We make air-cleaning equipment for clinics, schools and offices, and sell it through dealers who also service it. They ask for a mobile air purifier robot that drives itself to where the air is poor.

1. Volume: 300 a year. Works cost about €4,500 each; tooling at most €90,000 in all.
2. Clean air: at least 350 m³/h through prefilter, HEPA and carbon, below 55 dB(A) at 1 m. It must take the H13 cassette that our dealers stock, 380 × 330 × 45 mm, whose front has a recess of 368 × 318 × 5 mm for the mesh prefilter.
3. Filters are changed by hand, without tools. The air will also be treated with UV-C; that source must go dead when the filters are exposed, even if the software fails.
4. Size: at most 650 mm wide and deep and 1,300 mm high, turning on the spot within 700 mm. Mass at most 65 kg.
5. Floors: dry and indoors, IP20, with square sills of 10 mm and ramps of 1:12, on which it must also stand with the power off.
6. Speed: at least 1.2 m/s. It must find its way, avoid people, and stop before a stair.
7. It must stand a push of 100 N in any direction, 1 m above the floor, wheels locked.
8. Five hours' work on a charge. It docks alone on our dock, whose two sprung contacts are 48 mm apart, 135 mm above the floor, and press with 20 N each; the beacon is at 166 mm. Our hand charger has a GX16 plug.
9. A dealer must be able to change the battery with one hand tool, from one side.
10. It needs a stop button, and must roll by hand when stopped.
11. It shows messages, speaks, and has a working light visible from front and back.

We have sheet metal, machining, woodworking, plastics forming, welding and assembly shops. Regular suppliers do moulding, casting, forging, extrusion, springs, coating, electronics and printing.

The designer's answer:

**What the brief comes down to**

At the 65 kg limit the robot weighs 638 N. A 1:12 ramp pulls with 638/12 = 53 N, which is 4.3 N m at an 80 mm wheel radius. The flat cassette sets the width of the air path. The push at 1 m sets the footprint, and the tooling limit sets how the covers are made.

**1. Flat filters behind a front door, blower behind them**

A ring filter round a central fan would draw air from all sides, but the stocked cassette is flat. So the air enters a slotted door and passes prefilter, HEPA and carbon. A scroll then turns it upward. Filters and blower stand above the running gear in a drum of 560 mm diameter; the battery lies at the bottom, where its 9 kg steadies the tower.

**2. A large, slow blower wheel**

An axial fan is flatter but loses its flow against a HEPA filter. I use a forward-curved wheel of about 250 mm. At 1,400 rpm its tips run at 18 m/s; a 180 mm wheel would need 1,940 rpm for that.

- The motor gives 0.45 N m × 147 rad/s = 66 W. At 40% efficiency and 350 m³/h (0.097 m³/s) that leaves about 270 Pa for filters and ducts.
- The wheel is glass-filled polypropylene moulded over a brass hub, so the shaft nut clamps metal only.
- The motor sits on a 3 mm aluminium plate, screwed flat to the scroll's back.

**3. Sprung drive wheels, unsprung casters**

Five wheels on a rigid base would leave a drive wheel hanging over a dip. Springing the casters instead would tilt the laser scanner. So three casters set the height, and each drive wheel slides 12 mm up and 12 mm down on two 12 mm steel posts.

- Each spring is squeezed from 62 to 46 mm at about 3.6 N/mm, which gives 57 N. Two springs and about 4 kg of wheel unit put 153 N on each tyre.
- On a 10 mm sill this rises to 2 × 3.6 × 26 + 39 = 226 N. The lever is √(80² − 70²) = 38.7 mm, so the wheel needs 8.7 N m.
- The wheel's middle lies 50.5 mm outside the posts. That loads each bush with about 226 × 50.5 / 50 / 2 = 114 N, so friction in the guides needs a test.

**4. Hub motors**

A geared motor would have to fit in the 41 mm between battery strap and wheel carrier. A hub motor leaves that room to its lead.

| Axis | Needed | Given |
|---|---|---|
| Each wheel, ramp | 2.1 N m | 4.7 N m rated |
| Each wheel, sill | 8.7 N m | 12 N m peak |
| Both brakes, ramp | 4.3 N m | 6 N m |
| Speed | 1.2 m/s | 180 rpm × 0.503 m = 1.5 m/s |

The brakes are applied by springs. A button fed from an unswitched battery outlet lifts them, so a stopped robot can be pushed.

**5. A plate-and-post frame**

A load-bearing plastic shell would have to come off for every repair. Instead a 5 mm S355 base plate, a 2 mm steel deck and a 3 mm aluminium top plate are joined by 20 mm aluminium profiles. A 2 mm brace on each side stops the upper frame from racking fore and aft. Covers carry only light fittings, such as sensors and buttons.

**6. Covers within the tooling money**

Injection moulds for the large covers would spend the tooling budget. The plain drum covers are therefore 3 mm ABS, laser-cut flat and bent hot over a form. Only shapes with pockets or double curves get forming tools, and both arch halves come from one tool. Injection moulds are kept for parts of up to about 260 mm.

**7. Arch, light and face**

The arch carries a display leaning back 15°, its middle 1,081 mm up. An opal liner under the arch is lit from behind; the LEDs have a 10 mm pitch and stand 8.5 mm from it. A 4 mm steel bow inside takes the load.

**8. Stopping and interlocks**

- Two sensors look at the floor 535 mm ahead of the front caster. I estimate 400 mm to stop from 1.5 m/s.
- The foam nose band stands 11 mm proud straight ahead, on a switch mat. Near obstacles and in reverse the robot keeps to 0.2 m/s.
- With radar and low speed alone, a child whom the radar misses could be pressed against a wall behind. So a touch-sensitive foam band on the rear skirt stops the wheels. It is 34 mm high, lies below the charging contacts, charge socket and skirt screws, and stands 8 mm beyond the contacts, to touch first.
- A door switch and a filter switch lie in series with the coil of the relay that feeds blower, ioniser and UV lamp, so software cannot override them.

**Bought parts**

Hub motors and driver, casters, blower motor, 25.6 V 40 Ah battery, computer, laser scanner, cameras, radar and floor sensors, switch mat, rear band, filters, lamp, ioniser, LED sheet, display, loudspeaker, contactor, fuse block, buttons, bushes and fasteners.

**Making the pieces**

- Plates, frames and brackets: laser-cut, bent where needed. Clinch nuts go where no spanner reaches.
- Upper and rear panels, nose, arch, liner, filter case and scroll: thermoformed, which asks for draft and rounded corners.
- Door, belt panel, rear cover, hatch and skirt: single-curved only, so that they bend from flat sheet.
- Head shell, bezels, ranger covers and impeller: injection moulded. The nose band is moulded foam.
- Wheel carriers: milled from 6061, with reamed bush seats. Guide posts, anti-tip feet, contacts and impeller hub: turned.
- Small blocks: sawn and drilled in jigs. Frame posts are sawn from profile, door ribs routed, and suspension springs coiled. The depth camera's window is laser-cut acrylic, and the power board comes from the electronics supplier.

**Cables**

Leads pass the deck through two 30 mm grommets beside the battery's way out. Each wheel's 7 mm lead hangs in a slack bow to follow the suspension. The display lead runs through the arch.

**Assembly**

1. Fit casters, feet and anchor blocks to the base plate.
2. Set in the wheel units, and draw each guide post down on its spring with its nut.
3. Add battery strap, the two front floor sensors, depth camera and chassis posts, then the deck with its side frames.
4. Lower in the filter and blower unit; fit the control tray, electronics and top plate.
5. Fit nose, scanner, covers, bow, arch, grilles and head.
6. Slide in the battery, and close its gate and the rear skirt.
7. Fit the filters and hang the door.

For service, the door pulls off four magnets and two thumb screws free the filters. The battery comes out to the rear after six M4 screws, all with one 2.5 mm key, and a few plugs pulled by hand.

**Check against the brief**

| Target | Verdict |
|---|---|
| 350 m³/h, 55 dB(A) | To be tested; first the cassette's pressure drop at this flow must be had from its maker and set against the 270 Pa |
| Stocked cassette, no tools | Met: 380 × 330 mm in an opening of 381 × 336 mm, with magnets and thumb screws |
| UV-C dead when filters are exposed | Met by the series switches |
| Width, depth, height: 650, 650, 1,300 mm | Met: 572, 587 (608 with the front caster swung ahead) and 1,145 mm |
| Turning circle: 700 mm | Met: 594 mm over the body, 635 mm with the front caster swung ahead |
| 65 kg | To be weighed: 53 kg estimated, though the parts may add up to about 61 kg |
| IP20 | Missed as drawn: door, vent and outlet slots are 4.4, 5 and 6 mm, but the deck's 16 mm beam slots and the base plate's openings beside the motor leads pass a 12.5 mm ball. They need windows and guards; then to be tested |
| Ramp, driving and standing | Met on torque, and on grip: 53 N / 306 N on the tyres = 0.17 |
| 10 mm sill | To be tested |
| 1.2 m/s | Met: 1.5 m/s |
| Finding its way, avoiding people | Scanner, cameras and radar provided; to be tested |
| Stop before a stair | To be tested |
| 100 N push at 1 m | Missed: under 80 N |
| Five hours | 0.9 × 1,024 Wh / 170 W = 5.4 h; to be tested. Not shown for steady driving: the board's full 166 W and 26 W for the lifted brakes leave 4.8 h, less the wheels' own power. The average load must be worked out, and the battery enlarged if it is too high |
| Dock and hand charger | Contact places (48 mm apart, 135 mm up; receiver at 166 mm) and GX16 socket met; the brakes hold 6 / 0.08 = 75 N against the contacts' 40 N; docking to be tested |
| Battery change | Met: one key, from behind |
| Stop and rolling by hand | Met, while the release button is held |
| Display, voice, light | Provided; visibility to be tested |
| Cost and tooling | Not costed; bent covers, the shared arch tool and small moulds serve it. Both sums must be worked out before release |

Weak spots I must change or test (the model doesn't have the wider stance yet: it still has the narrower one with a single front caster):

- **Tipping.** The line from the single front caster to a drive wheel can pass within 154 mm of the centre, depending on the caster's swivel, so 520 N × 154 / 1,000 = 80 N would tip a rigid robot over it. From about 20 N sideways the tower already leans on its springs, so it tips sooner. Before release the wheels and casters must stand wider, with a second caster in front, so that every tipping line passes at least 100 × 1,000 / 520 = 192 mm from the centre, plus an allowance for the lean. Whether this fits the 650 mm width and the 700 mm turning circle, and how far four casters rock on an uneven floor, must be checked.
- **Sills.** At 65 kg, pushing the rear casters over a 10 mm step needs a tyre grip of about 0.5. The drive wheels need more at its edge: 38.7 / 70 = 0.55. The anti-tip feet clear that step by only 1 mm. The tyres' grip must be measured before release, and the feet shortened if they touch.
- **Rear.** The rear band stands 8 mm beyond the charging contacts. Before release it must be checked that the dock does not press it, and tested how hard it presses a child before the wheels stop.

design.py (build123d, millimetres) builds the pieces and their assembly, and ends with product, the parts list, where each made piece names the folder of its shop programs. Part 1 of 4:

FILE: design.py
"""Mobile air purifier robot: a filter drum on a two-wheel base, under a lit arch that carries the face display. Ahead is -y."""
import math

from build123d import *


# Drum
DRUM_R, WALL = 280, 3
SKIRT_Z, BELT_Z, DOOR_Z, UPPER_Z, DRUM_TOP, SEAM = 78, 231, 329, 702, 914, 1
DOOR_TOP = UPPER_Z - 3 * SEAM
COVER_SPAN, DOOR_SPAN = 79, 67  # half angles: fixed covers end under the arch, door and rear skirt beside it
HATCH_SPAN, HATCH_Z, HATCH_TOP, HATCH_R, HATCH_SCREW_ANGLE, HATCH_EDGE = 34, 262, 565, 8, 31, 10  # hatch over fuses and boards
HATCH_BLOCK_L, HATCH_BLOCK_T = 40, 10
AIR_Z = 518  # middle of slot field, filters and blower
SLOT_L, SLOT_H, SLOT_PITCH, ROW_PITCH, SLOTS, ROWS = 29, 4.4, 35.5, 9.2, 13, 33
POCKET_W, POCKET_TOP, POCKET_DEEP, POCKET_R, POCKET_DRAFT = 112, 732, 28, 14, 8
CAMERA_Z, CAMERA_W, CAMERA_H, CAMERA_R, CAMERA_LAP = 798, 62, 46, 14, 4
RANGER_W, RANGER_H, RANGER_Z, RANGER_ANGLES = 40, 22, 305, (-38, 0, 38)
REAR_RANGER_Z = 195
REAR_BAND_T, REAR_BAND_Z, REAR_BAND_H, REAR_BAND_R, REAR_STUB_ANGLE, REAR_STUB_Z = 10, 84, 34, 12, 15, 112  # touch-sensitive, below contacts, charge socket and screws
RECESS_W, RECESS_H, RECESS_Y, RECESS_Z, BUTTON_X, BUTTON_HOLE = 150, 90, 236, 790, 48, 22.3  # controls on the back, sunk inside the drum's outline
BUTTON_XS = -BUTTON_X, 0, BUTTON_X  # power, stop and brake release
VENT_L, VENT_W, VENT_PITCH, VENTS, VENT_ANGLES, VENT_ZS = 30, 5, 12, 4, (-16, -8, 0, 8, 16), (290, 640)
GRILLE_Z, GRILLE_X, GRILLE_POST_R, GRILLE_POST_ANGLES, GRILLE_RESTS = 910, 248, 248, (-55, 0, 55), (20, 110)  # outlet
RING_FIRST, RING_PITCH, RINGS, RING_SLOT, SPOKE, SECTOR_FIRST, SECTOR, SECTORS = 66, 12, 15, 6, 10, 182, 44, 4
RIB_T, RIB_W, RIB_X, RIB_RISE, PIN_X, MAGNET_X = 12, 20, 205, 162, 230, 214  # door ribs
RIB_SEATS = (PIN_X, 6.1, 10), (MAGNET_X, 8.1, 3)  # place, diameter and depth
PIN_L, PIN_HOLE, PIN_ROOM, PIN_LIFT = 16, 6.4, 9.4, 5  # the pins may rise in their slots as the door tips out

# Nose
NOSE_R, NOSE_TOP, NOSE_EDGE, NOSE_SLOPE, NOSE_BACK, NOSE_BLEND = 286, 188, 10, 3, 111.5, 8
BAND_OUT, BAND_SHIFT, BAND_Z, BAND_H, BAND_R, BAND_SPAN, BAND_EDGE = 289, 8, 83, 88, 16, 62.5, 3  # the middle of its face's circle lies ahead of the drum's
CHANNEL_DEEP, CHANNEL_PLAY, CHANNEL_ROUND = 6, 1, 2  # the band is a foam bumper that gives 10 mm, and lies in a channel of the nose
MAT_T, MAT_EDGE, BAND_CHAMFER = 1.5, 7, 5  # one switch mat lies under the whole band
STUB_ANGLE, STUB_Z, STUB_L, STUB_HOLE = -15, 150, 12, 8  # the mat's socket
CHANNEL_R = NOSE_R - CHANNEL_DEEP
DEPTH_Z, BEZEL_W, BEZEL_H, BEZEL_T, BEZEL_DEEP, VIEW_W, VIEW_H, VIEW_FLARE = 131, 130, 55, 3, 10, 104, 24, 32
BEZEL_SUNK, BEZEL_GAP = 1, 1.5  # the bezel rides in the band, under its face
BEZEL_R = BAND_OUT - BEZEL_SUNK - BEZEL_T
DEPTH_HOLE, FUNNEL_LAND, FUNNEL_ROOT_R, WINDOW_T = (116.5, 44), 3.2, 1.4, 1.5
NOSE_BLOCK_ANGLES, SKIRT_SCREW_ANGLES = (-58, -34, 34, 58), (40, 60)
BLOCK_W, BLOCK_H, BLOCK_IN, BLOCK_SCREW_R = 20, 15, 257, 266
BLOCK_OUT = round(math.sqrt((NOSE_R - WALL) ** 2 - (BLOCK_W / 2) ** 2), 1)

# Arch; n counts outward from its rim's outer line
ARCH_X, ARCH_FOOT, ARCH_TOP, ARCH_Y, SHOULDER_R, CROWN, RIM, RIM_R, RIM_DRAFT = 272, 72, 1008, 110, 96, 14, 12, 6, 3
SHOULDER_X, SHOULDER_Z = ARCH_X - SHOULDER_R, ARCH_TOP - SHOULDER_R
ARCH_SEAM, ARCH_TILT = 0.3, 4  # the halves meet under the head, and the feet are trimmed square to the tipped tool
NECK_X, NECK_Y, NECK_W = 33, -63, 22  # notch for the head's bracket and cable
LINER_N, LINER_T, LINER_Y, LINER_FLAT, LINER_FLARE, LINER_R, LINER_Z = -21.6, 3.1, 106.5, 100, 60, 10, 914.5
BOW_N, BOW_T, BOW_W, BOW_Z, BOW_SCREW_Y, BOW_SCREW_Z = -8, 4, 100, 878, 26, 893
BOW_X, BOW_TOP = ARCH_X + BOW_N, ARCH_TOP + BOW_N + BOW_T
PAD_X, PAD_L, PAD_W, BOND, CROWN_SCREW_X = 120, 16, 16, 0.2, 48
LED_TRAY_T, LED_TRAY_W, LED_TRAY_Z, TIP_ROOM = 1, 202, 915, 6  # it carries the LED sheet over the liner's whole width
LED_T, LED_W, LED_Y, LED_Z, LED_PLUG = 1, 200, 55, 906, 6  # LEDs at 10 mm pitch, 8.5 mm from the liner
LED_TRAY_N = BOW_N - LED_TRAY_T
PAD_H, SHOULDER_BLOCK_L = LED_TRAY_N - LINER_N - LINER_T - BOND, BLOCK_OUT - BOW_X - BOW_T

# Head; its origin is the middle of the glass
HEAD_Y, HEAD_Z, HEAD_LEAN = -62.5, 1081.5, 15
GLASS_W, GLASS_H, GLASS_R, GLASS_T, HEAD_RIM = 250, 126, 26, 1.2, 3
HEAD_T, HEAD_BEZEL_T, HEAD_WALL, HEAD_DRAFT, HEAD_CHIN = 26, 3.5, 2.5, 2, 9.5
LCD_W, LCD_H, HEAD_BOSSES = 186, 108, (216, 72)
BLADE_W, BLADE_T, BLADE_R, BLADE_TOP, BLADE_HOLES, FOOT_Y = 60, 4, 5, 44, (40, 30), 22
FOOT_HOLES = [(x, y) for x in (-18, 18) for y in (-20, 10)]

# Frame
SHEET, PLATE, BASE_T, BEND_R, FLANGE, FLANGE_HOLE = 2, 3, 5, 2, 30, 18
PLATE_R, BASE_Z, DECK_Z, TOP_Z = 276, 100, 233, 867
EDGE_BREAK = 0.3  # on the cut edges of base plate and outlet grille that a hand meets
BASE_TOP, DECK_TOP, TOP_TOP = BASE_Z + BASE_T, DECK_Z + SHEET, TOP_Z + PLATE
PROFILE, PROFILE_SLOT, PROFILE_LIP, PROFILE_DEEP, PROFILE_INSIDE = 20, 6.2, 1.6, 6.1, 11  # 20 x 20 T-slot profile, slot 6
POST_R, CHASSIS_ANGLE, BODY_ANGLE = 266.85, DOOR_SPAN + 2, COVER_SPAN - 3
BELT_SCREW_ZS, UPPER_SCREW_ZS, REAR_SCREW_ZS = (255, 310), (725, 845), (260, 670)
BRACE_SCREW_ZS, BRACE_EDGE, BRACE_KNEE = (260, 500, 740), 15, 14
TAB_W, TAB_TOP = 80, 905
PITCH = {3: 0.5, 4: 0.7, 5: 0.8, 6: 1, 8: 1.25, 10: 1.5}
CLEAR = {3: 3.4, 4: 4.5, 5: 5.5, 6: 6.6, 8: 9, 10: 11}
CLINCH_HOLE, CLINCH_ROOM = {3: 4.2, 4: 5.4}, 9.5
GROMMET_HOLE, SMALL_GROMMET_HOLE, GROMMET_ROOM = 30, 12, 17
INSERT_D = 5  # the stock M4 heat-set insert's hole, to which it is drawn; its knurl stands beyond this and melts in
DECK_GROMMETS = [(138, 205), (-138, 205)]  # beside the battery's way out
BAY_GROMMETS, TOP_GROMMET = [(178, -238), (-178, -238), (-205, 272)], (-235, 20)
ANCHOR_W, ANCHOR_H, ANCHOR_RISE, ANCHOR_TAP = 20, 30, 22, 10  # blocks that stay on the base plate, and take the screws of rear skirt and battery gate

# Running gear
TYRE_D, TYRE_W, HUB_D, HUB_X = 160, 45, 134, 205
AXLE_Z = TYRE_D / 2
AXLE_D, AXLE_FLATS, AXLE_PINCH, AXLE_PLAY, JOURNAL_D = 16, 14, 0.3, 0.1, 17
DROOP, BUMP, DROOP_STOP_T, BUMP_STOP_T = 12, 12, 3, 6  # a wheel follows a dip or rides over a 10 mm sill, while the castors stay on the floor
GUIDE_X, GUIDE_Y, GUIDE_D, GUIDE_HEAD, GUIDE_TAP = 177, 42, 12, 18, 12
SEAT_D, SEAT_T, SEAT_FLATS, FLATS_H, STUD_D, STUD_L, STUD_HOLE = 26, 6, 22, 4, 8, 16, 8.1  # the guide post's spring seat and pilot stud
CARRIER_T, CARRIER_L, CARRIER_H, TONGUE_W, CAP_T, CAP_HOLES, CAP_TAP = 36, 112, 60, 48, 8, (20, 32), 12
BUSH_OD, BUSH_GRIP, BUSH_L, BUSH_FLANGE, BUSH_T = 14, 0.06, 12, 20, 1
CARRIER_Z = BASE_TOP + DROOP_STOP_T + DROOP + BUSH_T
GUIDE_L, GUIDE_RUN = DECK_Z - BASE_TOP, DROOP_STOP_T + DROOP + CARRIER_H + 2 * BUSH_T + BUMP + BUMP_STOP_T
SPRING_OD, SPRING_WIRE, SPRING_COILS, SPRING_FREE, SPRING_L = 26, 2.3, 6, 62, DECK_Z - SEAT_T - CARRIER_Z - CARRIER_H  # 3.6 N/mm, 57 N each as drawn
CASTOR_D, CASTOR_W, CASTOR_TRAIL, CASTOR_STEM, FRONT_CASTOR = 75, 25, 30, 15, (0, -250)
REAR_CASTORS = [(-175, 173), (175, 173)]  # set wide, to steady the tower sideways
TIP_FEET, TIP_D, TIP_GAP, TIP_EDGE, TIP_TAP = [(-56, 257), (56, 257)], 20, 11, 3, 17  # anti-tip feet, clear of the floor
TIP_SCREW, TIP_SINK, TIP_SCREW_L = 6, 13.44, 20  # ISO 10642, flush, as the battery slides over them

# Air path
FILTER_W, FILTER_H, FILTER_R, PREFILTER_T, HEPA_T, CARBON_T, GASKET_T = 380, 330, 8, 5, 40, 15, 3
CARBON_H, GRIP_L, GRIP_W, HEAD_ROOM, BAY_WINDOW = 326, 200, 12, 5, (300, 110, 272)
BAY_Y, BAY_W, BAY_FOOT, BAY_HEAD, BAY_FOOT_X, BAY_HEAD_X, CLIP_X = -125, 490, 390, 240, 170, 90, 205
LEDGE_Z, LEDGE_W, CASE_DEEP, CASE_FLANGE, DRAFT = PREFILTER_T + HEPA_T + CARBON_T + 2 * GASKET_T - SHEET, 20, 95, (448, 394), 3
CASE_HOLES = [(s * x, t * y) for x, y in ((213, 100), (100, 187)) for s in (-1, 1) for t in (-1, 1)]
INLET_D, INLET_PITCH, LAMP_Y, LAMP_PITCH, LAMP_LEAD = 210, 200, 123, 220, (-146, 123)
COVER_Y = BAY_Y + CASE_DEEP + SHEET
SCROLL_R, SCROLL_STEP, SCROLL_DEEP, TONGUE_R, TONGUE_ANGLE, DIFFUSER = 135, 20, 105, 12, 52, 15
SCROLL_LEFT, SCROLL_RIGHT, SCROLL_LOW, SCROLL_HIGH = -190, 230, -210, TOP_Z - AIR_Z - 0.5
SCROLL_HOLES = [(-181, -10), (-150, -170), (10, -201), (190, -170), (221, 10), (221, 310), (5, 310), (-60, 170)]
COVER_HEAD_XS, OUTLET = (-130, 170), (118, 23.5, 164, 99)
IMPELLER_R, IMPELLER_L, IMPELLER_GAP, BLADES, BLADE_IN, BLADE_ROOT, IMPELLER_HUB = 125, 92, 4, 36, 102, 2.9, 20
BOSS_D, BOSS_H, CORE_D, CORE_EDGE, CORE_GROOVE = 22, 17, 16, 0.3, (14, 3, 8)  # the brass hub in the impeller's boss; its groove: diameter, width and place
MOTOR_D, MOTOR_L, MOTOR_PCD, SPIGOT_D, SHAFT_D, SHAFT_PLAY, MOUNT_R = 92, 45, 64, 26, 8, 0.02, 108
KEY_W, KEY_L, KEY_SEAT, KEYWAY = 2, 12, 1.2, 1  # DIN 6885: depth in the shaft and in the hub
MOTOR_Y, IMPELLER_Y = COVER_Y + SCROLL_DEEP, COVER_Y + IMPELLER_GAP + IMPELLER_L
IONISER_AT, IONISER_PITCH, BRUSH_L, BRUSH_HOLE = (125, 235), 44, 30, 6.2  # its brush stands in the scroll's outlet

# Electrics
BATTERY, BATTERY_PLAY, BATTERY_PAD, HANDLE = (230, 210, 120), 1, 2, (110, 28, 12)  # the pack slides out to the rear by its handle
STRAP_W, STRAP_EAR, STRAP_GAP, STRAP_HOLES = 160, (160, 50), 68, (260, 114)
GATE_W, GATE_H, GATE_Y, GATE_SCREW_X = 280, 35, BATTERY[1] / 2 + BATTERY_PAD, 130
GATE_TOP, GATE_HEAD_ROOM, GATE_WINDOW = BASE_TOP + PLATE, 9.5, (40, 12)
CONTACT_X, CONTACT_Z, CONTACT_D, CONTACT_H, CONTACT_SHANK, CONTACT_THREAD = 24, 135, 24, 9, 33, 18
CONTACT_BLOCK, CONTACT_BLOCK_Y, CONTACT_SCREW_X, CONTACT_BORE, CONTACT_TAP = (84, 18, 50), 264, 30, 6.2, 13
DOCK_PITCH, DOCK_H, DOCK_TAP, DOCK_HOLE = 32, 16, 8, 14
DOCK_Z = GATE_TOP + CONTACT_BLOCK[2] + DOCK_H / 2
CORD_ANGLE, CORD_HOLE, CORD_NUT_Z = 22, 16.2, 2  # GX16 socket for a hand charger
REAR_CLIFF, FRONT_CLIFFS, CLIFF_PITCH, CLIFF_H, CLIFF_HOLE = (0, 222), [(89, -244), (-89, -244)], 28, 12, 12
# Two far cliff sensors look out through the scanner gap, at the floor 535 mm ahead of the front castor and 85 mm outside the tyres; from 1.5 m/s the robot stops in 400 mm.
AIM_AT, AIM_OUT, AIM_DOWN, AIM_RISE = (64, -176), 25, 22, 20
AIM_W, AIM_FOOT, AIM_FLANGE, AIM_SCREW_Y, AIM_SLOT, AIM_SLOT_Y = 40, 30, 32, -23, (38, 16), -59
LIDAR_Y, LIDAR_D, LIDAR_PITCH = -235, 60, 58
DEPTH_BACK, DEPTH_PITCH, DEPTH_FOOT_X, NUT_ROOM = -244, 45, 32, (26, 12)
AIR_SENSOR_AT, AIR_SENSOR_PITCH, SPEAKER_AT, SPEAKER_PITCH, SWITCH_PITCH = (-138, -185), 64, (-150, 70), 42, 32
FILTER_SWITCH_AT, FILTER_SWITCH, ROLLER_Z, ROLLER_D, ROLLER_HOLE, ROLLER_TRAVEL = (-211, 50), (20, 24, 28), -22, 9, 12, 1.5
TRAY_Y, TRAY_W, TRAY_WINDOW, TRAY_FOOT_XS, TRAY_HEAD_XS = 140, 310, (240, 270, 465), (-145, -24, 24, 145), (-138, 138)
DRIVER_AT, DRIVER_HOLES, CONTACTOR_AT, CONTACTOR_HOLES = (60, 95), (138, 76), (-50, 95), (0, 66)
FUSES_AT, FUSES_HOLES, COMPUTER_AT, COMPUTER_HOLES = (-108, 95), (0, 100), (-92, 235), (80, 124)
BOARD_AT, BOARD_W, BOARD_H, BOARD_T, BOARD_HOLES, BOARD_LIFT = (62, 235), 170, 100, 1.6, (80, 90), 10
BOARD_PLUGS = {"supply": (-66, -41), "contactor": (-42, -43), "driver": (-18, -43), "battery": (18, -43), "rear rangers": (44, -43), "floor sensors": (60, -43), "rear band": (60, -24),
               "front rangers": (78, -26), "air sensor": (78, -3), "door switch": (78, 20), "light 1": (66, 43), "light 2": (52, 43),
               "lamp": (36, 43), "ioniser": (20, 43), "power button": (-15, 43), "blower": (-38, 42), "stop button": (-62, 43), "computer": (-78, 6)}

UP, DOWN = (Align.CENTER, Align.CENTER, Align.MIN), (Align.CENTER, Align.CENTER, Align.MAX)
FLIP = Rot(180, 0, 0)


def sin(angle):
    return math.sin(math.radians(angle))


def cos(angle):
    return math.cos(math.radians(angle))


def tan(angle):
    return math.tan(math.radians(angle))


def around(radius, angle):
    """The point at that angle from straight ahead."""
    return radius * sin(angle), -radius * cos(angle)


def corners(angle):
    return angle, -angle, 180 - angle, 180 + angle


def grid(pitch, at=(0, 0)):
    """The two or four holes of a pattern."""
    return sorted({(at[0] + s * pitch[0] / 2, at[1] + t * pitch[1] / 2) for s in (-1, 1) for t in (-1, 1)})


def facing(angle, radius, z):
    """A frame whose z looks outward at that angle from straight ahead, and whose y is up."""
    return Rot(0, 0, angle) * Location((0, -radius, z), (90, 0, 0))


def holes(diameter, points):
    """Round holes in the open sketch."""
    with Locations(*points):
        Circle(diameter / 2, mode=Mode.SUBTRACT)


def tapped(size, depth):
    """A blind thread with its drilled run-out, down from z = 0."""
    with BuildPart() as hole:
        Cylinder(size / 2, depth, align=DOWN)
        Cylinder((size - PITCH[size]) / 2, depth + 3 * PITCH[size], align=DOWN)
    return hole.part


def bent(points, thick=SHEET, radius=BEND_R):
    """The section of a bent strip along these points of its middle line."""
    points = [Vector(p) for p in points]
    ways = [(b - a).normalized() for a, b in zip(points, points[1:])]
    sides = []
    for reach in (thick / 2, -thick / 2):
        shifts = [way.cross(Vector(0, 0, reach)) for way in ways]
        start, edges = points[0] + shifts[0], []
        for k, (before, after) in enumerate(zip(ways, ways[1:])):
            run_out = (radius + thick / 2) * tan(before.get_angle(after) / 2)
            entry, leave = points[k + 1] - before * run_out + shifts[k], points[k + 1] + after * run_out + shifts[k + 1]
            edges += [Edge.make_line(start, entry), Edge.make_tangent_arc(entry, before, leave)]
            start = leave
        sides.append([*edges, Edge.make_line(start, points[-1] + shifts[-1])])
    ends = [Edge.make_line(*(side[k] @ t for side in sides)) for k, t in ((0, 0), (-1, 1))]
    return Face(Wire([*sides[0], *sides[1], *ends]))


def flange(width, y, way, x=0):
    """A flange that rises from a plate lying on z = 0: its outer face is at y, its plate toward -way."""
    middle = y - way * SHEET / 2
    section = bent([(y - way * (SHEET + BEND_R + 1), SHEET / 2), (middle, SHEET / 2), (middle, FLANGE)])
    with BuildPart() as part:
        with BuildSketch(Plane.YZ.offset(x)):
            add(section)
        extrude(amount=width / 2, both=True)
    return part.part


def flange_holes(diameter, xs, y):
    with Locations(*[Location((x, y, FLANGE_HOLE), (90, 0, 0)) for x in xs]):
        Cylinder(diameter / 2, 4 * SHEET, mode=Mode.SUBTRACT)


# ---------------------------------------------------------------- drum


def drum_shell(radius, thick, span, z0, z1):
    """A strip of the drum, span to each side of straight ahead."""
    with BuildPart() as shell:
        with BuildSketch(Plane.XZ.rotated((0, 0, -90 - span))):
            with Locations((radius - thick, z0)):
                Rectangle(thick, z1 - z0, align=Align.MIN)
        revolve(axis=Axis.Z, revolution_arc=2 * span)
    return shell.part


def cover_screws(angle, heights):
    return [facing(s * angle, DRUM_R, z) for s in (-1, 1) for z in heights]


def drill_cover(angle, heights):
    with Locations(*cover_screws(angle, heights)):
        Cylinder(CLEAR[4] / 2, 4 * WALL, mode=Mode.SUBTRACT)


def ranger_cutouts(z):
    with BuildPart() as cutters:
        with BuildSketch(*[facing(a, DRUM_R + 1, z) for a in RANGER_ANGLES]):
            SlotOverall(RANGER_W + 1, RANGER_H + 1)
        extrude(amount=-3 * WALL)
    return cutters.part


def recessed_drum(grow, z0, z1, recess, floor):
    """The drum's inside (grow = 0) or outside (grow = WALL) with a drafted recess of this width, height and middle."""
    width, height, middle = recess
    with BuildPart() as drum:
        with Locations((0, 0, z0)):
            Cylinder(DRUM_R - WALL + grow, z1 - z0, align=UP, rotation=(0, 0, 90))
        with BuildSketch(Plane(facing(0, floor - WALL + grow, middle))):
            RectangleRounded(width + 2 * (WALL - grow), height + 2 * (WALL - grow), POCKET_R + WALL - grow)
        extrude(amount=2 * POCKET_DEEP, taper=-POCKET_DRAFT, mode=Mode.SUBTRACT)
        near = drum.edges().filter_by(lambda e: abs(e.center().X) < width and e.center().Y < 0 and z0 + 1 < e.center().Z < z1 - 1)
        fillet(near.filter_by(lambda e: math.hypot((e @ 0.5).X, (e @ 0.5).Y) > DRUM_R - WALL + grow - 0.01), 2 + grow)
        fillet(drum.faces().filter_by(Plane.XZ).sort_by(SortBy.AREA)[-1].edges(), 2 * WALL - grow)
    return drum.part


def formed_cover(z0, recess, floor):
    """The wall of a formed drum cover, trimmed to its height and span."""
    outside, inside = (recessed_drum(grow, z0 - 80 - grow, DRUM_TOP + 40 + grow, recess, floor) for grow in (WALL, 0))
    with BuildPart() as cover:
        add(outside)
        add(inside, mode=Mode.SUBTRACT)
        with Locations((0, around(DRUM_R, COVER_SPAN)[1], z0)):
            Box(3 * DRUM_R, DRUM_R, DRUM_TOP - z0, align=(Align.CENTER, Align.MAX, Align.MIN), mode=Mode.INTERSECT)
    return cover.part


POCKET = (POCKET_W, 70, POCKET_TOP - 35), DRUM_R - POCKET_DEEP
RECESS = (RECESS_W, RECESS_H, RECESS_Z), RECESS_Y


def make_upper_panel():
    wall = formed_cover(UPPER_Z, *POCKET)
    with BuildPart() as panel:
        add(wall)
        with BuildSketch(Plane(facing(0, DRUM_R + 1, CAMERA_Z))):
            RectangleRounded(CAMERA_W - 2 * CAMERA_LAP, CAMERA_H - 2 * CAMERA_LAP, CAMERA_R - CAMERA_LAP)
        extrude(amount=-3 * WALL, mode=Mode.SUBTRACT)
        drill_cover(BODY_ANGLE, UPPER_SCREW_ZS)
    return panel.part


def make_rear_panel():
    wall = formed_cover(UPPER_Z, *RECESS)
    with BuildPart() as panel:
        add(wall)
        with BuildSketch(Plane(facing(0, DRUM_R + 1, RECESS_Z))):
            with Locations(*[(x, 0) for x in BUTTON_XS]):
                Circle(BUTTON_HOLE / 2)
        extrude(amount=RECESS_Y - DRUM_R - 2 * WALL, mode=Mode.SUBTRACT)
        drill_cover(BODY_ANGLE, UPPER_SCREW_ZS)
    return panel.part


HATCH_SCREW_ZS = HATCH_Z + HATCH_EDGE, HATCH_TOP - HATCH_EDGE


def hatch_blank(play, reach=0):
    """The hatch with that play all round, reach thicker on each face."""
    thick = WALL + 2 * reach
    shell = drum_shell(DRUM_R + reach, thick, HATCH_SPAN - math.degrees(play / DRUM_R), HATCH_Z + play, HATCH_TOP - play)
    with BuildPart() as blank:
        add(shell)
        fillet(blank.edges().filter_by(lambda e: abs(e.length - thick) < 0.01), HATCH_R - play)
    return blank.part


def vents(z):
    with BuildPart() as cutters:
        with BuildSketch(*[facing(a, DRUM_R + 1, z) for a in VENT_ANGLES]):
            with GridLocations(0, VENT_PITCH, 1, VENTS):
                SlotOverall(VENT_L, VENT_W)
        extrude(amount=-2 * WALL)
    return cutters.part


def make_rear_cover():
    shell, cutouts = drum_shell(DRUM_R, WALL, COVER_SPAN, BELT_Z, UPPER_Z - SEAM), [hatch_blank(0, 1), vents(VENT_ZS[1])]
    with BuildPart() as cover:
        add(shell)
        add(cutouts, mode=Mode.SUBTRACT)
        drill_cover(BODY_ANGLE, REAR_SCREW_ZS)
    return cover.part


def make_service_hatch():
    blank, cutouts = hatch_blank(SEAM), vents(VENT_ZS[0])
    with BuildPart() as hatch:
        add(blank)
        add(cutouts, mode=Mode.SUBTRACT)
        drill_cover(HATCH_SCREW_ANGLE, HATCH_SCREW_ZS)
    return hatch.part


def make_hatch_block():  # its tail is bonded behind the cover
    with BuildPart() as block:
        with Locations((0, -HATCH_EDGE, 0)):
            Box(BLOCK_W, HATCH_BLOCK_L, HATCH_BLOCK_T, align=DOWN)
        Hole(INSERT_D / 2)
    return block.part


def slot_row(shifted):
    """Start and end angles of a row's slots, which are evenly spaced across the width."""
    edge = (SLOTS - 1) / 2 * SLOT_PITCH + SLOT_L / 2
    middles = [(k - (SLOTS + shifted - 1) / 2) * SLOT_PITCH for k in range(SLOTS + shifted)]
    return [[math.degrees(math.asin(x / DRUM_R)) for x in (max(m - SLOT_L / 2, -edge), min(m + SLOT_L / 2, edge))] for m in middles]


def row_z(row):
    return AIR_Z + (row - (ROWS - 1) / 2) * ROW_PITCH


def make_grille_door():
    shell, slots = drum_shell(DRUM_R, WALL, DOOR_SPAN, DOOR_Z, DOOR_TOP), []
    for shifted in (0, 1):
        for start, end in slot_row(shifted):
            with BuildPart() as slot:
                with BuildSketch(Plane(facing((start + end) / 2, DRUM_R + 1, 0))):
                    Rectangle((2 * DRUM_R - WALL) * sin((end - start) / 2), SLOT_H)
                extrude(amount=-2 * WALL)
            slots += [Pos(0, 0, row_z(row)) * slot.part for row in range(shifted, ROWS, 2)]
    with BuildPart() as door:
        add(shell)
        add(slots, mode=Mode.SUBTRACT)
    return door.part


def make_door_rib():
    back = BAY_Y - SHEET
    with BuildPart() as rib:
        with BuildSketch() as plan:
            Circle(DRUM_R - WALL - RIB_W)
            Rectangle(2 * RIB_X, 2 * DRUM_R, mode=Mode.INTERSECT)
            fillet(plan.vertices().filter_by(lambda v: v.Y < 0), 10)
        with BuildSketch():
            Circle(DRUM_R - WALL)
            with Locations((0, back)):
                Rectangle(2 * DRUM_R, DRUM_R, align=(Align.CENTER, Align.MAX), mode=Mode.INTERSECT)
            add(plan.sketch, mode=Mode.SUBTRACT)
        extrude(rib.pending_faces[-1], amount=RIB_T / 2, both=True)
        for x, diameter, depth in RIB_SEATS:
            with Locations(*[Location((s * x, back, 0), (90, 0, 0)) for s in (-1, 1)]):
                Cylinder(diameter / 2, depth, align=UP, mode=Mode.SUBTRACT)
    return rib.part


def make_belt_panel():
    shell, cutouts = drum_shell(DRUM_R, WALL, COVER_SPAN, BELT_Z, DOOR_Z - SEAM), ranger_cutouts(RANGER_Z)
    with BuildPart() as belt:
        add(shell)
        add(cutouts, mode=Mode.SUBTRACT)
        drill_cover(BODY_ANGLE, BELT_SCREW_ZS)
    return belt.part


CONTACT_ANGLE = math.degrees(math.asin(CONTACT_X / (DRUM_R - WALL / 2)))
REAR_STUB = facing(REAR_STUB_ANGLE, DRUM_R, REAR_STUB_Z)  # the rear band's socket, in the skirt's frame


def make_rear_skirt():
    shell, cutouts = drum_shell(DRUM_R, WALL, DOOR_SPAN, SKIRT_Z, BELT_Z - SEAM), ranger_cutouts(REAR_RANGER_Z)
    with BuildPart() as skirt:
        add(shell)
        add(cutouts, mode=Mode.SUBTRACT)
        with Locations(*[facing(s * CONTACT_ANGLE, DRUM_R, CONTACT_Z) for s in (-1, 1)]):
            Cylinder(CONTACT_D / 2 + 1, 4 * WALL, mode=Mode.SUBTRACT)
        with Locations(facing(0, DRUM_R, DOCK_Z)):
            Cylinder(DOCK_HOLE / 2, 4 * WALL, mode=Mode.SUBTRACT)
        with Locations(facing(CORD_ANGLE, DRUM_R, CONTACT_Z)):
            Cylinder(CORD_HOLE / 2, 4 * WALL, mode=Mode.SUBTRACT)
        with Locations(REAR_STUB):
            Cylinder(STUB_HOLE / 2, 4 * WALL, mode=Mode.SUBTRACT)
        for angle in SKIRT_SCREW_ANGLES:
            drill_cover(angle, [BASE_TOP + ANCHOR_RISE])
    return skirt.part


def ring_slots(radius, width, spoke, start, sector, count):
    """Curved slots between spokes, cut from the open sketch."""
    lead = math.degrees((spoke + width) / 2 / radius)
    for k in range(count):
        SlotArc(CenterArc((0, 0), radius, start + k * sector + lead, sector - 2 * lead, mode=Mode.PRIVATE), width, mode=Mode.SUBTRACT)


def make_outlet_grille():
    with BuildPart() as grille:
        with BuildSketch():
            Circle(PLATE_R)
            with Locations((0, -SEAM / 2)):
                Rectangle(2 * GRILLE_X, DRUM_R, align=(Align.CENTER, Align.MAX), mode=Mode.INTERSECT)
            for ring in range(RINGS):
                ring_slots(RING_FIRST + ring * RING_PITCH, RING_SLOT, SPOKE, SECTOR_FIRST, SECTOR, SECTORS)
            holes(CLEAR[4], [around(GRILLE_POST_R, a) for a in GRILLE_POST_ANGLES])
        extrude(amount=PLATE)
    return grille.part


def nose_body(inset, z0):
    """The whole round of the nose; its deck rises toward the middle, for draft."""
    radius, top = NOSE_R - inset, NOSE_TOP - inset
    with BuildPart() as body:
        with BuildSketch(Plane.YZ) as section:
            Polygon((0, z0), (radius, z0), (radius, top), (0, top + radius * tan(NOSE_SLOPE)), align=None)
            fillet(section.vertices().group_by(Axis.X)[-1].sort_by(Axis.Y)[-1], NOSE_EDGE - inset)
        revolve(axis=Axis.Z)
    return body.part


def band_blank(radius, thick, grow, chamfer_by=0):
    """The band's outline, larger by grow all round, from that radius outward; its back edges may be chamfered."""
    shell = drum_shell(radius + thick, thick, BAND_SPAN + math.degrees(grow / NOSE_R), BAND_Z - grow, BAND_Z + BAND_H + grow)
    with BuildPart() as blank:
        add(shell)
        fillet(blank.edges().filter_by(lambda e: abs(e.length - thick) < 0.01), BAND_R + grow)
        if chamfer_by:
            chamfer(on_drum(blank, radius), chamfer_by)
    return blank.part


def on_drum(part, radius, shift=0):
    """The edges of the part that lie on an upright cylinder, whose axis is shift ahead of the drum's."""
    return part.edges().filter_by(lambda e: all(abs(math.hypot((e @ t).X, (e @ t).Y + shift) - radius) < 0.02 for t in (0, 0.5, 1)))


def blended_nose(inset, z0):
    """The nose with the band's channel, on the back wall of the scanner gap and blended into it."""
    body, wall = nose_body(inset, z0), inset - NOSE_BACK - WALL
    channel = band_blank(CHANNEL_R - inset, 2 * CHANNEL_DEEP, CHANNEL_PLAY + 2 + inset * tan(45 / 2), CHANNEL_DEEP + 2)
    with BuildPart() as nose:
        add(body)
        with Locations((0, wall, z0)):
            Box(3 * NOSE_R, 2 * NOSE_R, BELT_Z, align=(Align.CENTER, Align.MIN, Align.MIN))
        root = nose.edges().filter_by(lambda e: abs((e @ 0.5).Y - wall) < 0.01 and abs((e @ 0.5).X) < NOSE_R and z0 + 1 < (e @ 0.5).Z < BELT_Z)
        fillet(root, NOSE_BLEND + inset)
        add(channel, mode=Mode.SUBTRACT)
        mouth = on_drum(nose, NOSE_R - inset).filter_by(lambda e: (e @ 0.5).Y < around(NOSE_R - inset, BAND_SPAN + 1)[1] and SKIRT_Z < (e @ 0.5).Z < BAND_Z + BAND_H + WALL)
        fillet(mouth, CHANNEL_ROUND + WALL - inset)
        fillet(on_drum(nose, CHANNEL_R - inset).filter_by(lambda e: SKIRT_Z < (e @ 0.5).Z < BAND_Z + BAND_H), CHANNEL_ROUND + inset)
    return nose.part


STUB, DEPTH = facing(STUB_ANGLE, CHANNEL_R, STUB_Z), facing(0, BEZEL_R + BAND_SHIFT, DEPTH_Z)


def make_nose_cover():
    outside, inside = blended_nose(0, SKIRT_Z - 1), blended_nose(WALL, SKIRT_Z - 2)
    width = 2 * math.sqrt(NOSE_R**2 - NOSE_BACK**2)
    with BuildPart() as nose:
        add(outside)
        add(inside, mode=Mode.SUBTRACT)
        with Locations((0, 0, SKIRT_Z)):
            Box(width, 3 * NOSE_R, BELT_Z - SEAM / 2 - SKIRT_Z, align=UP, mode=Mode.INTERSECT)
        with BuildSketch(Plane(facing(0, NOSE_R + 1, DEPTH_Z))):
            SlotOverall(*DEPTH_HOLE)
        extrude(amount=-8 * WALL, mode=Mode.SUBTRACT)
        with Locations(STUB):
            Cylinder(STUB_HOLE / 2, 4 * WALL, mode=Mode.SUBTRACT)
    return nose.part


def bezel_seat():
    """The band's opening, in the bezel's frame: a rebate for its flange, and a way for its funnel."""
    cone = funnel(FUNNEL_LAND + 0.5)
    with BuildPart() as seat:
        with BuildSketch(Plane.XY.offset(-BEZEL_DEEP)):
            SlotOverall(BEZEL_W + 2 * BEZEL_GAP, BEZEL_H + 2 * BEZEL_GAP)
        extrude(amount=2 * BEZEL_DEEP, taper=-1)
        drum_face(BEZEL_R, 0, Mode.SUBTRACT)
        with BuildSketch(Plane.XY.offset(-2.5 * BEZEL_DEEP)):
            SlotOverall(*DEPTH_HOLE)
        extrude(amount=3 * BEZEL_DEEP, taper=-1)
        add(cone)
    return seat.part


def make_nose_band():  # self-skinning polyurethane foam
    blank, seat = band_blank(CHANNEL_R + MAT_T, 3 * BAND_SHIFT, 0, BAND_CHAMFER), bezel_seat()
    with BuildPart() as band:
        add(blank)
        with Locations((0, -BAND_SHIFT, 0)):
            Cylinder(BAND_OUT, BELT_Z, align=UP, rotation=(0, 0, 90), mode=Mode.INTERSECT)
        fillet(on_drum(band, BAND_OUT, BAND_SHIFT), BAND_EDGE)
        with Locations(DEPTH):
            add(seat, mode=Mode.SUBTRACT)
    return band.part


def drum_face(radius, proud, mode):
    """Trims the open part by a drum face that lies so far above z = 0."""
    with Locations(Location((0, 0, proud - radius), (90, 0, 0))):
        Cylinder(radius, 100, mode=mode)


def roots(face):
    """The edges where walls, ribs and bosses stand on this face."""
    return [edge for wire in face.inner_wires() for edge in wire.edges()]


def flange_back(bezel, radius):
    """The face with which a bezel lies on a drum of that radius."""
    return next(f for f in bezel.faces() if all(abs(math.hypot(v.X, v.Z + radius) - radius) < 0.01 for v in f.vertices()))


def funnel(land):
    with BuildPart() as cone:
        for rise in (0, 1.5 * BEZEL_DEEP):
            with BuildSketch(Plane.XY.offset(rise - BEZEL_DEEP)):
                SlotOverall(*(side + 2 * (land + rise * tan(VIEW_FLARE)) for side in (VIEW_W, VIEW_H)))
        loft(ruled=True)
    return cone.part


def make_depth_bezel():
    outside, view = funnel(FUNNEL_LAND), funnel(0)
    with BuildPart() as bezel:
        with BuildSketch(Plane.XY.offset(-BEZEL_DEEP)):
            SlotOverall(BEZEL_W, BEZEL_H)
        extrude(amount=1.5 * BEZEL_DEEP, taper=1)
        drum_face(BEZEL_R, 0, Mode.SUBTRACT)
        add(outside)
        drum_face(BEZEL_R + BEZEL_T, BEZEL_T, Mode.INTERSECT)
        fillet(roots(flange_back(bezel, BEZEL_R)), FUNNEL_ROOT_R)
        add(view, mode=Mode.SUBTRACT)
    return bezel.part


def make_depth_window():
    with BuildPart() as window:
        with BuildSketch():
            SlotOverall(VIEW_W + 2 * FUNNEL_LAND, VIEW_H + 2 * FUNNEL_LAND)
        extrude(amount=-WINDOW_T)
    return window.part


LENS_D, CAMERA_BACK, CAMERA_PITCH, CAMERA_PROUD = 14, 14, 28, 1.4  # board camera with an M12 lens
CAMERA_PLAY, CAMERA_ROOT_R, CAMERA_FLOOR = 0.7, 0.7, 1.2  # the round at the spigot's root centres the bezel in the panel's hole


def make_camera_bezel():
    width, height, radius = CAMERA_W - 2 * (CAMERA_LAP + CAMERA_PLAY), CAMERA_H - 2 * (CAMERA_LAP + CAMERA_PLAY), CAMERA_R - CAMERA_LAP - CAMERA_PLAY / 2
    with BuildPart() as bezel:
        with BuildSketch(Plane.XY.offset(-WALL)):
            RectangleRounded(CAMERA_W, CAMERA_H, CAMERA_R)
        extrude(amount=2 * WALL, taper=1)
        drum_face(DRUM_R, 0, Mode.SUBTRACT)
        with BuildSketch(Plane.XY.offset(1.5)):
            RectangleRounded(width + 0.3, height + 0.3, radius)
        extrude(amount=-1.5 - 2 * WALL, taper=1)
        drum_face(DRUM_R + CAMERA_PROUD, CAMERA_PROUD, Mode.INTERSECT)
        fillet(roots(flange_back(bezel, DRUM_R)), CAMERA_ROOT_R)
        with BuildSketch(Plane.XY.offset(-2 * WALL)):
            RectangleRounded(width - 3, height - 3, radius - 1.5)
        extrude(amount=2 * WALL - CAMERA_FLOOR, taper=1, mode=Mode.SUBTRACT)
        with Locations(*[(x, y, -CAMERA_BACK) for x, y in grid((CAMERA_PITCH, 0))]):
            Cone(2.3, 2.55, CAMERA_BACK - 1, align=UP)
            Cone(0.9, 0.78, CAMERA_BACK - 1.5, align=UP, mode=Mode.SUBTRACT)
        fillet(bezel.faces().filter_by(Plane.XY).sort_by(SortBy.AREA)[-1].edges(), CAMERA_ROOT_R)
        with Locations((0, 0, CAMERA_PROUD)):
            CounterSinkHole(LENS_D / 2 + 0.3, LENS_D / 2 + 1.5, counter_sink_angle=90)
    return bezel.part


RANGER_BACK, RANGER_FACE = 6, 1.5


def ranger_pocket():
    with BuildPart() as pocket:
        with BuildSketch(Plane.XY.offset(-RANGER_BACK)):
            SlotOverall(RANGER_W - 4, RANGER_H - 4)
        extrude(amount=RANGER_BACK - RANGER_FACE, taper=1)
    return pocket.part


def make_ranger_cover():
    pocket = ranger_pocket()
    with BuildPart() as cover:
        with BuildSketch(Plane.XY.offset(-RANGER_BACK)):
            SlotOverall(RANGER_W + 8, RANGER_H + 8)
        extrude(amount=RANGER_BACK, taper=1)
        drum_face(DRUM_R - WALL, -WALL, Mode.INTERSECT)
        with BuildSketch(Plane.XY.offset(-RANGER_BACK)):
            SlotOverall(RANGER_W + 0.3, RANGER_H + 0.3)
        extrude(amount=2 * RANGER_BACK, taper=1)
        drum_face(DRUM_R + 0.8, 0.8, Mode.INTERSECT)
        add(pocket, mode=Mode.SUBTRACT)
    return cover.part


def make_cover_block():
    with BuildPart() as block:
        with Locations((0, -BLOCK_IN, 0)):
            Box(BLOCK_W, BLOCK_OUT - BLOCK_IN, BLOCK_H, align=(Align.CENTER, Align.MAX, Align.MIN))
        with Locations((0, -BLOCK_SCREW_R, 0)):
            Hole(INSERT_D / 2)
    return block.part


def make_shoulder_block():
    with BuildPart() as block:
        Box(BLOCK_W, BLOCK_H, SHOULDER_BLOCK_L, align=UP)
        Hole(INSERT_D / 2)
    return block.part


# ---------------------------------------------------------------- arch and head


def along_arch(section, z0, x1):
    """A section (n, y) carried up the right leg from z0, over the shoulder and in to x1."""
    foot = (Pos(ARCH_X, 0, SHOULDER_Z) * section).face()
    pivot = Axis((SHOULDER_X, 0, SHOULDER_Z), (0, -1, 0))
    with BuildPart() as half:
        revolve(foot, pivot, 90)
        extrude(foot.rotate(pivot, 90), SHOULDER_X - x1, dir=(-1, 0, 0))
        if z0 < SHOULDER_Z:
            extrude(foot, SHOULDER_Z - z0, dir=(0, 0, -1))
    return half.part


def arch_section(inset):
    """The crowned band with its two rims, solid."""
    deep = 2 * RIM
    with BuildSketch() as section:
        with BuildLine():
            Polyline((0, ARCH_Y), (-deep, ARCH_Y + deep * tan(RIM_DRAFT)), (-deep, -ARCH_Y - deep * tan(RIM_DRAFT)), (0, -ARCH_Y))
            ThreePointArc((0, -ARCH_Y), (CROWN, 0), (0, ARCH_Y))
        make_face()
        fillet(section.vertices().group_by(Axis.X)[-1], RIM_R)
        if inset:
            offset(amount=-inset)
        with Locations((-RIM, 0)):
            Rectangle(deep, 3 * ARCH_Y, align=(Align.MAX, Align.CENTER), mode=Mode.SUBTRACT)
    return section.sketch


def arch_half(side):
    shell = along_arch(arch_section(0) - arch_section(WALL), ARCH_FOOT, ARCH_SEAM)
    with BuildPart() as half:
        add(shell)
        split(bisect_by=Plane((ARCH_X - RIM, 0, ARCH_FOOT), z_dir=(-sin(ARCH_TILT), 0, cos(ARCH_TILT))))
        with Locations((0, side * NECK_Y, ARCH_TOP)):
            Box(2 * NECK_X, NECK_W, 2 * CROWN, mode=Mode.SUBTRACT)
        with Locations((CROWN_SCREW_X, 0, ARCH_TOP + CROWN)):
            Cylinder(CLEAR[4] / 2, 4 * WALL, mode=Mode.SUBTRACT)
    return half.part


def make_right_arch():
    return arch_half(1)


def make_left_arch():  # formed on the same tool, and set on turned round
    return arch_half(-1)


def liner_section(grow, reach=30):
    """What lies under the liner's lit face (grow = 0) or under its hidden face (grow = LINER_T)."""
    n, flat = LINER_N + grow, LINER_FLAT - grow * tan(LINER_FLARE / 2)
    tip = (n + 15 * tan(LINER_FLARE), flat + 15)
    with BuildSketch() as section:
        Polygon((n, flat), tip, (LINER_N - reach, tip[1]), (LINER_N - reach, -tip[1]), (tip[0], -tip[1]), (n, -flat), align=None)
        fillet(section.vertices().filter_by(lambda v: abs(v.X - n) < 0.01), LINER_R - grow)
    return section.sketch


def make_light_liner():
    half = along_arch((liner_section(LINER_T, 20) - liner_section(0)) & Rectangle(100, 2 * LINER_Y), SHOULDER_Z, 0)
    with BuildPart() as liner:
        add(half)
        mirror(about=Plane.YZ)
        split(bisect_by=Plane.XY.offset(LINER_Z))
    return liner.part


def hoop(n, thick, z0):
    """The section of a strip that follows the arch, with its inner face at n."""
    x, z = ARCH_X + n + thick / 2, ARCH_TOP + n + thick / 2
    return bent([(-x, z0), (-x, z), (x, z), (x, z0)], thick, SHOULDER_R + n)


def make_bow():
    section = hoop(BOW_N, BOW_T, BOW_Z)
    with BuildPart() as bow:
        with BuildSketch(Plane.XZ):
            add(section)
        extrude(amount=BOW_W / 2, both=True)
        with BuildSketch(Plane.YZ):
            with Locations((0, BOW_SCREW_Z)), GridLocations(BOW_SCREW_Y, 0, 3, 1):
                Circle(CLEAR[4] / 2)
        extrude(amount=ARCH_X, both=True, mode=Mode.SUBTRACT)
        with BuildSketch(Plane.XY.offset(BOW_TOP)):
            with Locations(*FOOT_HOLES, *CROWN_PLACES):
                Circle(4 / 2)
            with Locations(*PAD_PLACES):
                Circle(CLEAR[4] / 2)
        extrude(amount=-BOW_T, mode=Mode.SUBTRACT)
    return bow.part


def lining(n, thick, width):
    """A sheet that follows the arch from one shoulder to the other, with its inner face at n."""
    section = hoop(n, thick, LED_Z)
    with BuildPart() as sheet:
        with BuildSketch(Plane.XZ):
            add(section)
        extrude(amount=width / 2, both=True)
        split(bisect_by=Plane.XY.offset(LED_TRAY_Z))
    return sheet.part


PAD_PLACES, CROWN_PLACES = grid((2 * PAD_X, 0)), grid((2 * CROWN_SCREW_X, 0))
LED_TRAY_HOLES = (CLEAR[4], PAD_PLACES), (TIP_ROOM, CROWN_PLACES + FOOT_HOLES)


def make_led_tray():
    sheet = lining(LED_TRAY_N, LED_TRAY_T, LED_TRAY_W)
    with BuildPart() as led_tray:
        add(sheet)
        for diameter, points in LED_TRAY_HOLES:
            with Locations(*[(x, y, BOW_TOP) for x, y in points]):
                Hole(diameter / 2)
    return led_tray.part


def make_liner_pad():
    with BuildPart() as pad:
        Box(PAD_L, PAD_W, PAD_H, align=DOWN)
        Hole(INSERT_D / 2)
    return pad.part


HEAD = Location((0, HEAD_Y, HEAD_Z), (90 - HEAD_LEAN, 0, 0))
BLADE_PLACES = grid(BLADE_HOLES, (0, BLADE_TOP - BLADE_HOLES[1] / 2 - 10))


def head_outline(inset, chin=0):
    """Round at the top and square at the foot, which is cut back by chin to sit on the arch's crown."""
    with BuildSketch() as outline:
        with Locations((0, chin / 2)):
            Rectangle(GLASS_W + 2 * (HEAD_RIM - inset), GLASS_H + 2 * (HEAD_RIM - inset) - chin)
        fillet(outline.vertices().group_by(Axis.Y)[-1], GLASS_R + HEAD_RIM - inset)
        fillet(outline.vertices().group_by(Axis.Y)[0], 8 - inset)
    return outline.sketch


def head_body(inset):
    rim, back = head_outline(inset), head_outline(inset + (HEAD_T - HEAD_BEZEL_T) * tan(HEAD_DRAFT), HEAD_CHIN - inset / 3)
    with BuildPart() as body:
        loft([(Pos(0, 0, -HEAD_BEZEL_T) * rim).face(), (Pos(0, 0, inset - HEAD_T) * back).face()], ruled=True)
        fillet(body.faces().sort_by(Axis.Z)[0].edges(), 4.5 - inset)
    return body.part


def head_neck():
    """The opening in the head's foot for bracket and cable."""
    with BuildPart() as neck:
        with BuildSketch(Plane.XY.offset(HEAD_WALL - HEAD_T)):
            with Locations((0, -GLASS_H / 2)):
                Rectangle(BLADE_W + 2, 30)
        extrude(amount=HEAD_T, taper=-3)
    return neck.part


def make_head_shell():
    outside, inside, neck = head_body(0), head_body(HEAD_WALL), head_neck()
    with BuildPart() as shell:
        add(outside)
        add([inside, neck], mode=Mode.SUBTRACT)
        with Locations(*[(x, y, HEAD_WALL - HEAD_T) for x, y in grid(HEAD_BOSSES)]):  # cups that centre the bezel's bosses
            Cone(5, 4.9, 3, align=UP)
            Cone(3.15, 3.4, 3, align=UP, mode=Mode.SUBTRACT)
            Hole(3.2 / 2)
        with Locations(*BLADE_PLACES):
            Hole(CLEAR[4] / 2)
    return shell.part


def make_head_bezel():
    outline = head_outline(0)
    with BuildPart() as bezel:
        with BuildSketch(Plane.XY.offset(-HEAD_BEZEL_T)):
            add(outline)
        extrude(amount=HEAD_BEZEL_T, taper=HEAD_DRAFT)
        fillet(bezel.faces().sort_by(Axis.Z)[-1].edges(), 1.2)
        with BuildSketch():
            RectangleRounded(GLASS_W + 2, GLASS_H + 2, GLASS_R + 1)
        extrude(amount=-GLASS_T, mode=Mode.SUBTRACT)
        with BuildSketch():
            RectangleRounded(LCD_W + 2, LCD_H + 2, 2)
        extrude(amount=-HEAD_BEZEL_T, mode=Mode.SUBTRACT)
        with Locations(*[(x, y, HEAD_WALL - HEAD_T) for x, y in grid(HEAD_BOSSES)]):
            Cone(2.9, 3.2, HEAD_T - HEAD_WALL - HEAD_BEZEL_T, align=UP)
            Cone(1.2, 1, HEAD_T - HEAD_WALL - HEAD_BEZEL_T - 0.5, align=UP, mode=Mode.SUBTRACT)
    return bezel.part


def make_head_bracket():
    blade = Pos(0, 0, -BOW_TOP) * HEAD * Pos(0, 0, HEAD_WALL + BLADE_T / 2 - HEAD_T)
    tip = (blade * Pos(0, BLADE_TOP)).position
    section = bent([(tip.Y, tip.Z), (tip.Y - (tip.Z - BLADE_T / 2) * tan(HEAD_LEAN), BLADE_T / 2), (FOOT_Y, BLADE_T / 2)], BLADE_T, BLADE_R)
    with BuildPart() as bracket:
        with BuildSketch(Plane.YZ):
            add(section)
        extrude(amount=BLADE_W / 2, both=True)
        with Locations(*[blade * Pos(*p) for p in BLADE_PLACES]):
            Cylinder(4 / 2, 2 * BLADE_T, mode=Mode.SUBTRACT)
        with Locations(*FOOT_HOLES):
            Cylinder(CLEAR[4] / 2, 2 * BLADE_T, mode=Mode.SUBTRACT)
    return bracket.part


# ---------------------------------------------------------------- frame and running gear

CHASSIS_POSTS, BODY_POSTS = ([around(POST_R, a) for a in corners(angle)] for angle in (CHASSIS_ANGLE, BODY_ANGLE))

GUIDES = grid((2 * GUIDE_X, 2 * GUIDE_Y))
BLOCKS = [*[(a, CHANNEL_DEEP) for a in NOSE_BLOCK_ANGLES], (90, 0), (-90, 0)]  # angle and inset: nose, arch
SKIRT_ANGLES, ANCHOR_R = [180 + s * a for a in SKIRT_SCREW_ANGLES for s in (-1, 1)], BLOCK_OUT - NOSE_R + DRUM_R - ANCHOR_W / 2
ANCHORS = [*[Rot(0, 0, a) * Pos(0, -ANCHOR_R, BASE_TOP) for a in SKIRT_ANGLES], *[Location((s * GATE_SCREW_X, GATE_Y - ANCHOR_W / 2, BASE_TOP), (0, 0, 180)) for s in (-1, 1)]]
ANCHOR_SCREWS = [(place.position.X, place.position.Y) for place in ANCHORS]
AIMS = [Location((s * AIM_AT[0], AIM_AT[1], DECK_TOP), (0, 0, s * AIM_OUT)) for s in (1, -1)]
AIM_FEET = [tuple((aim * Pos(*p)).position)[:2] for aim in AIMS for p in grid((CLIFF_PITCH, 0), (0, AIM_SCREW_Y))]
AIM_FACE = Pos(0, 0, PLATE / 2) * Rot(AIM_DOWN - 90, 0, 0) * Pos(0, -AIM_RISE, PLATE / 2)
BLOCK_SCREWS = [around(BLOCK_SCREW_R - inset, a) for a, inset in BLOCKS]
CONTACT_SCREWS = grid((2 * CONTACT_SCREW_X, 0), (0, CONTACT_BLOCK_Y))
DEPTH_FEET = grid((2 * DEPTH_FOOT_X, 0), (0, DEPTH_BACK + 16))
LIDAR_SCREWS, AIR_SENSOR_SCREWS = grid((LIDAR_PITCH, LIDAR_PITCH), (0, LIDAR_Y)), grid((AIR_SENSOR_PITCH, 0), AIR_SENSOR_AT)
DECK_FEET = [*grid((2 * BAY_FOOT_X, 0), (0, BAY_Y - FLANGE_HOLE)), *[(x, TRAY_Y + FLANGE_HOLE) for x in TRAY_FOOT_XS]]
TOP_HEADS = [*grid((2 * BAY_HEAD_X, 0), (0, BAY_Y - FLANGE_HOLE)), *[(x, COVER_Y - FLANGE_HOLE) for x in COVER_HEAD_XS], *[(x, TRAY_Y + FLANGE_HOLE) for x in TRAY_HEAD_XS]]
GRILLE_SCREWS = [around(GRILLE_POST_R, a + turn) for turn in (0, 180) for a in GRILLE_POST_ANGLES]
GRILLE_POSTS = [*GRILLE_SCREWS, *[(0, s * y) for y in GRILLE_RESTS for s in (-1, 1)]]
SPEAKER_SCREWS, CLIFF_SCREWS = grid((SPEAKER_PITCH, SPEAKER_PITCH), SPEAKER_AT), [p for cliff in FRONT_CLIFFS for p in grid((CLIFF_PITCH, 0), cliff)]


def make_base_plate():
    with BuildPart() as plate:
        with BuildSketch() as plan:
            Circle(PLATE_R)
            with Locations(*grid((2 * HUB_X + TYRE_W, 0))):
                Rectangle(TYRE_W + 12, TYRE_D + 4, mode=Mode.SUBTRACT)
            with Locations(*grid((2 * GUIDE_X - 20, 0))):
                Rectangle(84, TONGUE_W + 6, mode=Mode.SUBTRACT)  # carrier and motor lead
            fillet(plan.vertices().filter_by(lambda v: abs(v.Y) > 1), 6)
            holes(CLEAR[5], CHASSIS_POSTS)
            holes(STUD_HOLE, GUIDES)
            holes(CLEAR[10], [FRONT_CASTOR, *REAR_CASTORS])
            holes(CLEAR[4], BLOCK_SCREWS + ANCHOR_SCREWS + grid(STRAP_HOLES))
            holes(GATE_HEAD_ROOM, CONTACT_SCREWS)
            holes(CLIFF_HOLE, FRONT_CLIFFS)
            with Locations(REAR_CLIFF):
                SlotOverall(*GATE_WINDOW, mode=Mode.SUBTRACT)
            holes(4, DEPTH_FEET)  # M4
            holes(3, CLIFF_SCREWS)  # M3
        extrude(amount=BASE_T)
        with Locations(*[(x, y, BASE_T) for x, y in TIP_FEET]):
            CounterSinkHole(CLEAR[TIP_SCREW] / 2, TIP_SINK / 2, counter_sink_angle=90)
    return plate.part


def make_anchor_block():
    thread = tapped(4, ANCHOR_TAP)
    with BuildPart() as block:
        Box(ANCHOR_W, ANCHOR_W, ANCHOR_H, align=UP)
        with Locations(FLIP):
            add(thread, mode=Mode.SUBTRACT)
        with Locations(facing(0, ANCHOR_W / 2, ANCHOR_RISE)):
            add(thread, mode=Mode.SUBTRACT)
    return block.part


def make_tip_foot():
    thread = tapped(TIP_SCREW, TIP_TAP)
    with BuildPart() as foot:
        Cylinder(TIP_D / 2, BASE_Z - TIP_GAP, align=DOWN)
        chamfer(foot.edges().filter_by(GeomType.CIRCLE).sort_by(Axis.Z)[0], TIP_EDGE)
        chamfer(foot.edges().filter_by(GeomType.CIRCLE).sort_by(Axis.Z)[-1], LEAD_IN)
        add(thread, mode=Mode.SUBTRACT)
    return foot.part


def make_deck():
    with BuildPart() as deck:
        with BuildSketch():
            Circle(PLATE_R)
            holes(CLEAR[5], CHASSIS_POSTS + BODY_POSTS)
            holes(CLEAR[6], GUIDES)
            holes(LIDAR_D + 2, [(0, LIDAR_Y)])
            holes(GROMMET_HOLE, DECK_GROMMETS)
            holes(CLINCH_HOLE[4], DECK_FEET)
            holes(CLINCH_HOLE[3], LIDAR_SCREWS + AIR_SENSOR_SCREWS + AIM_FEET)
            with Locations(*[Pos(0, 0, -DECK_TOP) * aim * Pos(0, AIM_SLOT_Y) for aim in AIMS]):
                SlotOverall(*AIM_SLOT, rotation=90, mode=Mode.SUBTRACT)  # the far cliff sensors' beams
        extrude(amount=SHEET)
    return deck.part


def make_cliff_bracket():  # its flange leans ahead over its foot, and aims a far cliff sensor
    section = bent([(-AIM_FOOT, PLATE / 2), (0, PLATE / 2), (-AIM_FLANGE * sin(AIM_DOWN), PLATE / 2 + AIM_FLANGE * cos(AIM_DOWN))], PLATE, PLATE)
    with BuildPart() as bracket:
        with BuildSketch(Plane.YZ):
            add(section)
        extrude(amount=AIM_W / 2, both=True)
        with BuildSketch(Plane(AIM_FACE)):
            Circle(CLIFF_HOLE / 2)
            with Locations(*grid((CLIFF_PITCH, 0))):
                Circle(3 / 2)  # M3
        extrude(amount=-PLATE, mode=Mode.SUBTRACT)
        with Locations(*grid((CLIFF_PITCH, 0), (0, AIM_SCREW_Y))):
            Hole(CLEAR[3] / 2)
    return bracket.part


def make_top_plate():
    x, root = BOW_X - PLATE / 2, BOW_X - 2 * PLATE - 3
    section = bent([(-x, TAB_TOP - TOP_Z), (-x, PLATE / 2), (x, PLATE / 2), (x, TAB_TOP - TOP_Z)], PLATE, PLATE)
    with BuildPart() as plate:
        with BuildSketch(Plane.XZ):
            add(section)
        extrude(amount=TAB_W / 2, both=True)
        with BuildSketch():
            Circle(PLATE_R)
            with Locations(*grid((2 * (root + 20), 0))):
                RectangleRounded(40, TAB_W + 8, 1.5, mode=Mode.SUBTRACT)
        extrude(amount=PLATE)
        with BuildSketch():
            with Locations(OUTLET[:2]):
                RectangleRounded(*OUTLET[2:], 10)
            for diameter, points in ((CLEAR[5], BODY_POSTS), (CLEAR[4], TOP_HEADS), (CLINCH_HOLE[4], GRILLE_POSTS), (CLINCH_HOLE[3], SPEAKER_SCREWS),
                                     (48, [SPEAKER_AT]), (SMALL_GROMMET_HOLE, [TOP_GROMMET])):
                with Locations(*points):
                    Circle(diameter / 2)
        extrude(amount=PLATE, mode=Mode.SUBTRACT)
        with BuildSketch(Plane.YZ):
            with Locations((0, BOW_SCREW_Z - TOP_Z)):
                Circle(CLEAR[4] / 2)
                with GridLocations(2 * BOW_SCREW_Y, 0, 2, 1):
                    Circle(CLINCH_HOLE[4] / 2)
        extrude(amount=PLATE_R, both=True, mode=Mode.SUBTRACT)
    return plate.part


POST_TAP = 13


def profile_section():
    face, lip, floor = PROFILE / 2, PROFILE / 2 - PROFILE_LIP, PROFILE / 2 - PROFILE_DEEP
    half = [(face, PROFILE_SLOT / 2), (lip, PROFILE_SLOT / 2), (lip, PROFILE_INSIDE / 2), (PROFILE_INSIDE / 2 + 1.2, PROFILE_INSIDE / 2), (floor, floor - 1.2)]
    with BuildSketch() as section:
        RectangleRounded(PROFILE, PROFILE, 1.5)
        with PolarLocations(0, 4):
            Polygon(*half, *[(x, -y) for x, y in reversed(half)], align=None, mode=Mode.SUBTRACT)
        Circle((5 - PITCH[5]) / 2, mode=Mode.SUBTRACT)
    return section.sketch


def post(length):
    section = profile_section()
    with BuildPart() as part:
        extrude(section, amount=length)
        with Locations((0, 0, POST_TAP / 2), (0, 0, length - POST_TAP / 2)):
            Cylinder(5 / 2, POST_TAP, mode=Mode.SUBTRACT)
    return part.part


def make_chassis_post():
    return post(GUIDE_L)


def make_body_post():
    return post(TOP_Z - DECK_TOP)


BRACE_TILT, POST_FACE = 90 - BODY_ANGLE, POST_R - PROFILE / 2
BRACE_X, BRACE_SPAN = POST_FACE * cos(BRACE_TILT) + BRACE_KNEE * sin(BRACE_TILT), POST_FACE * sin(BRACE_TILT)
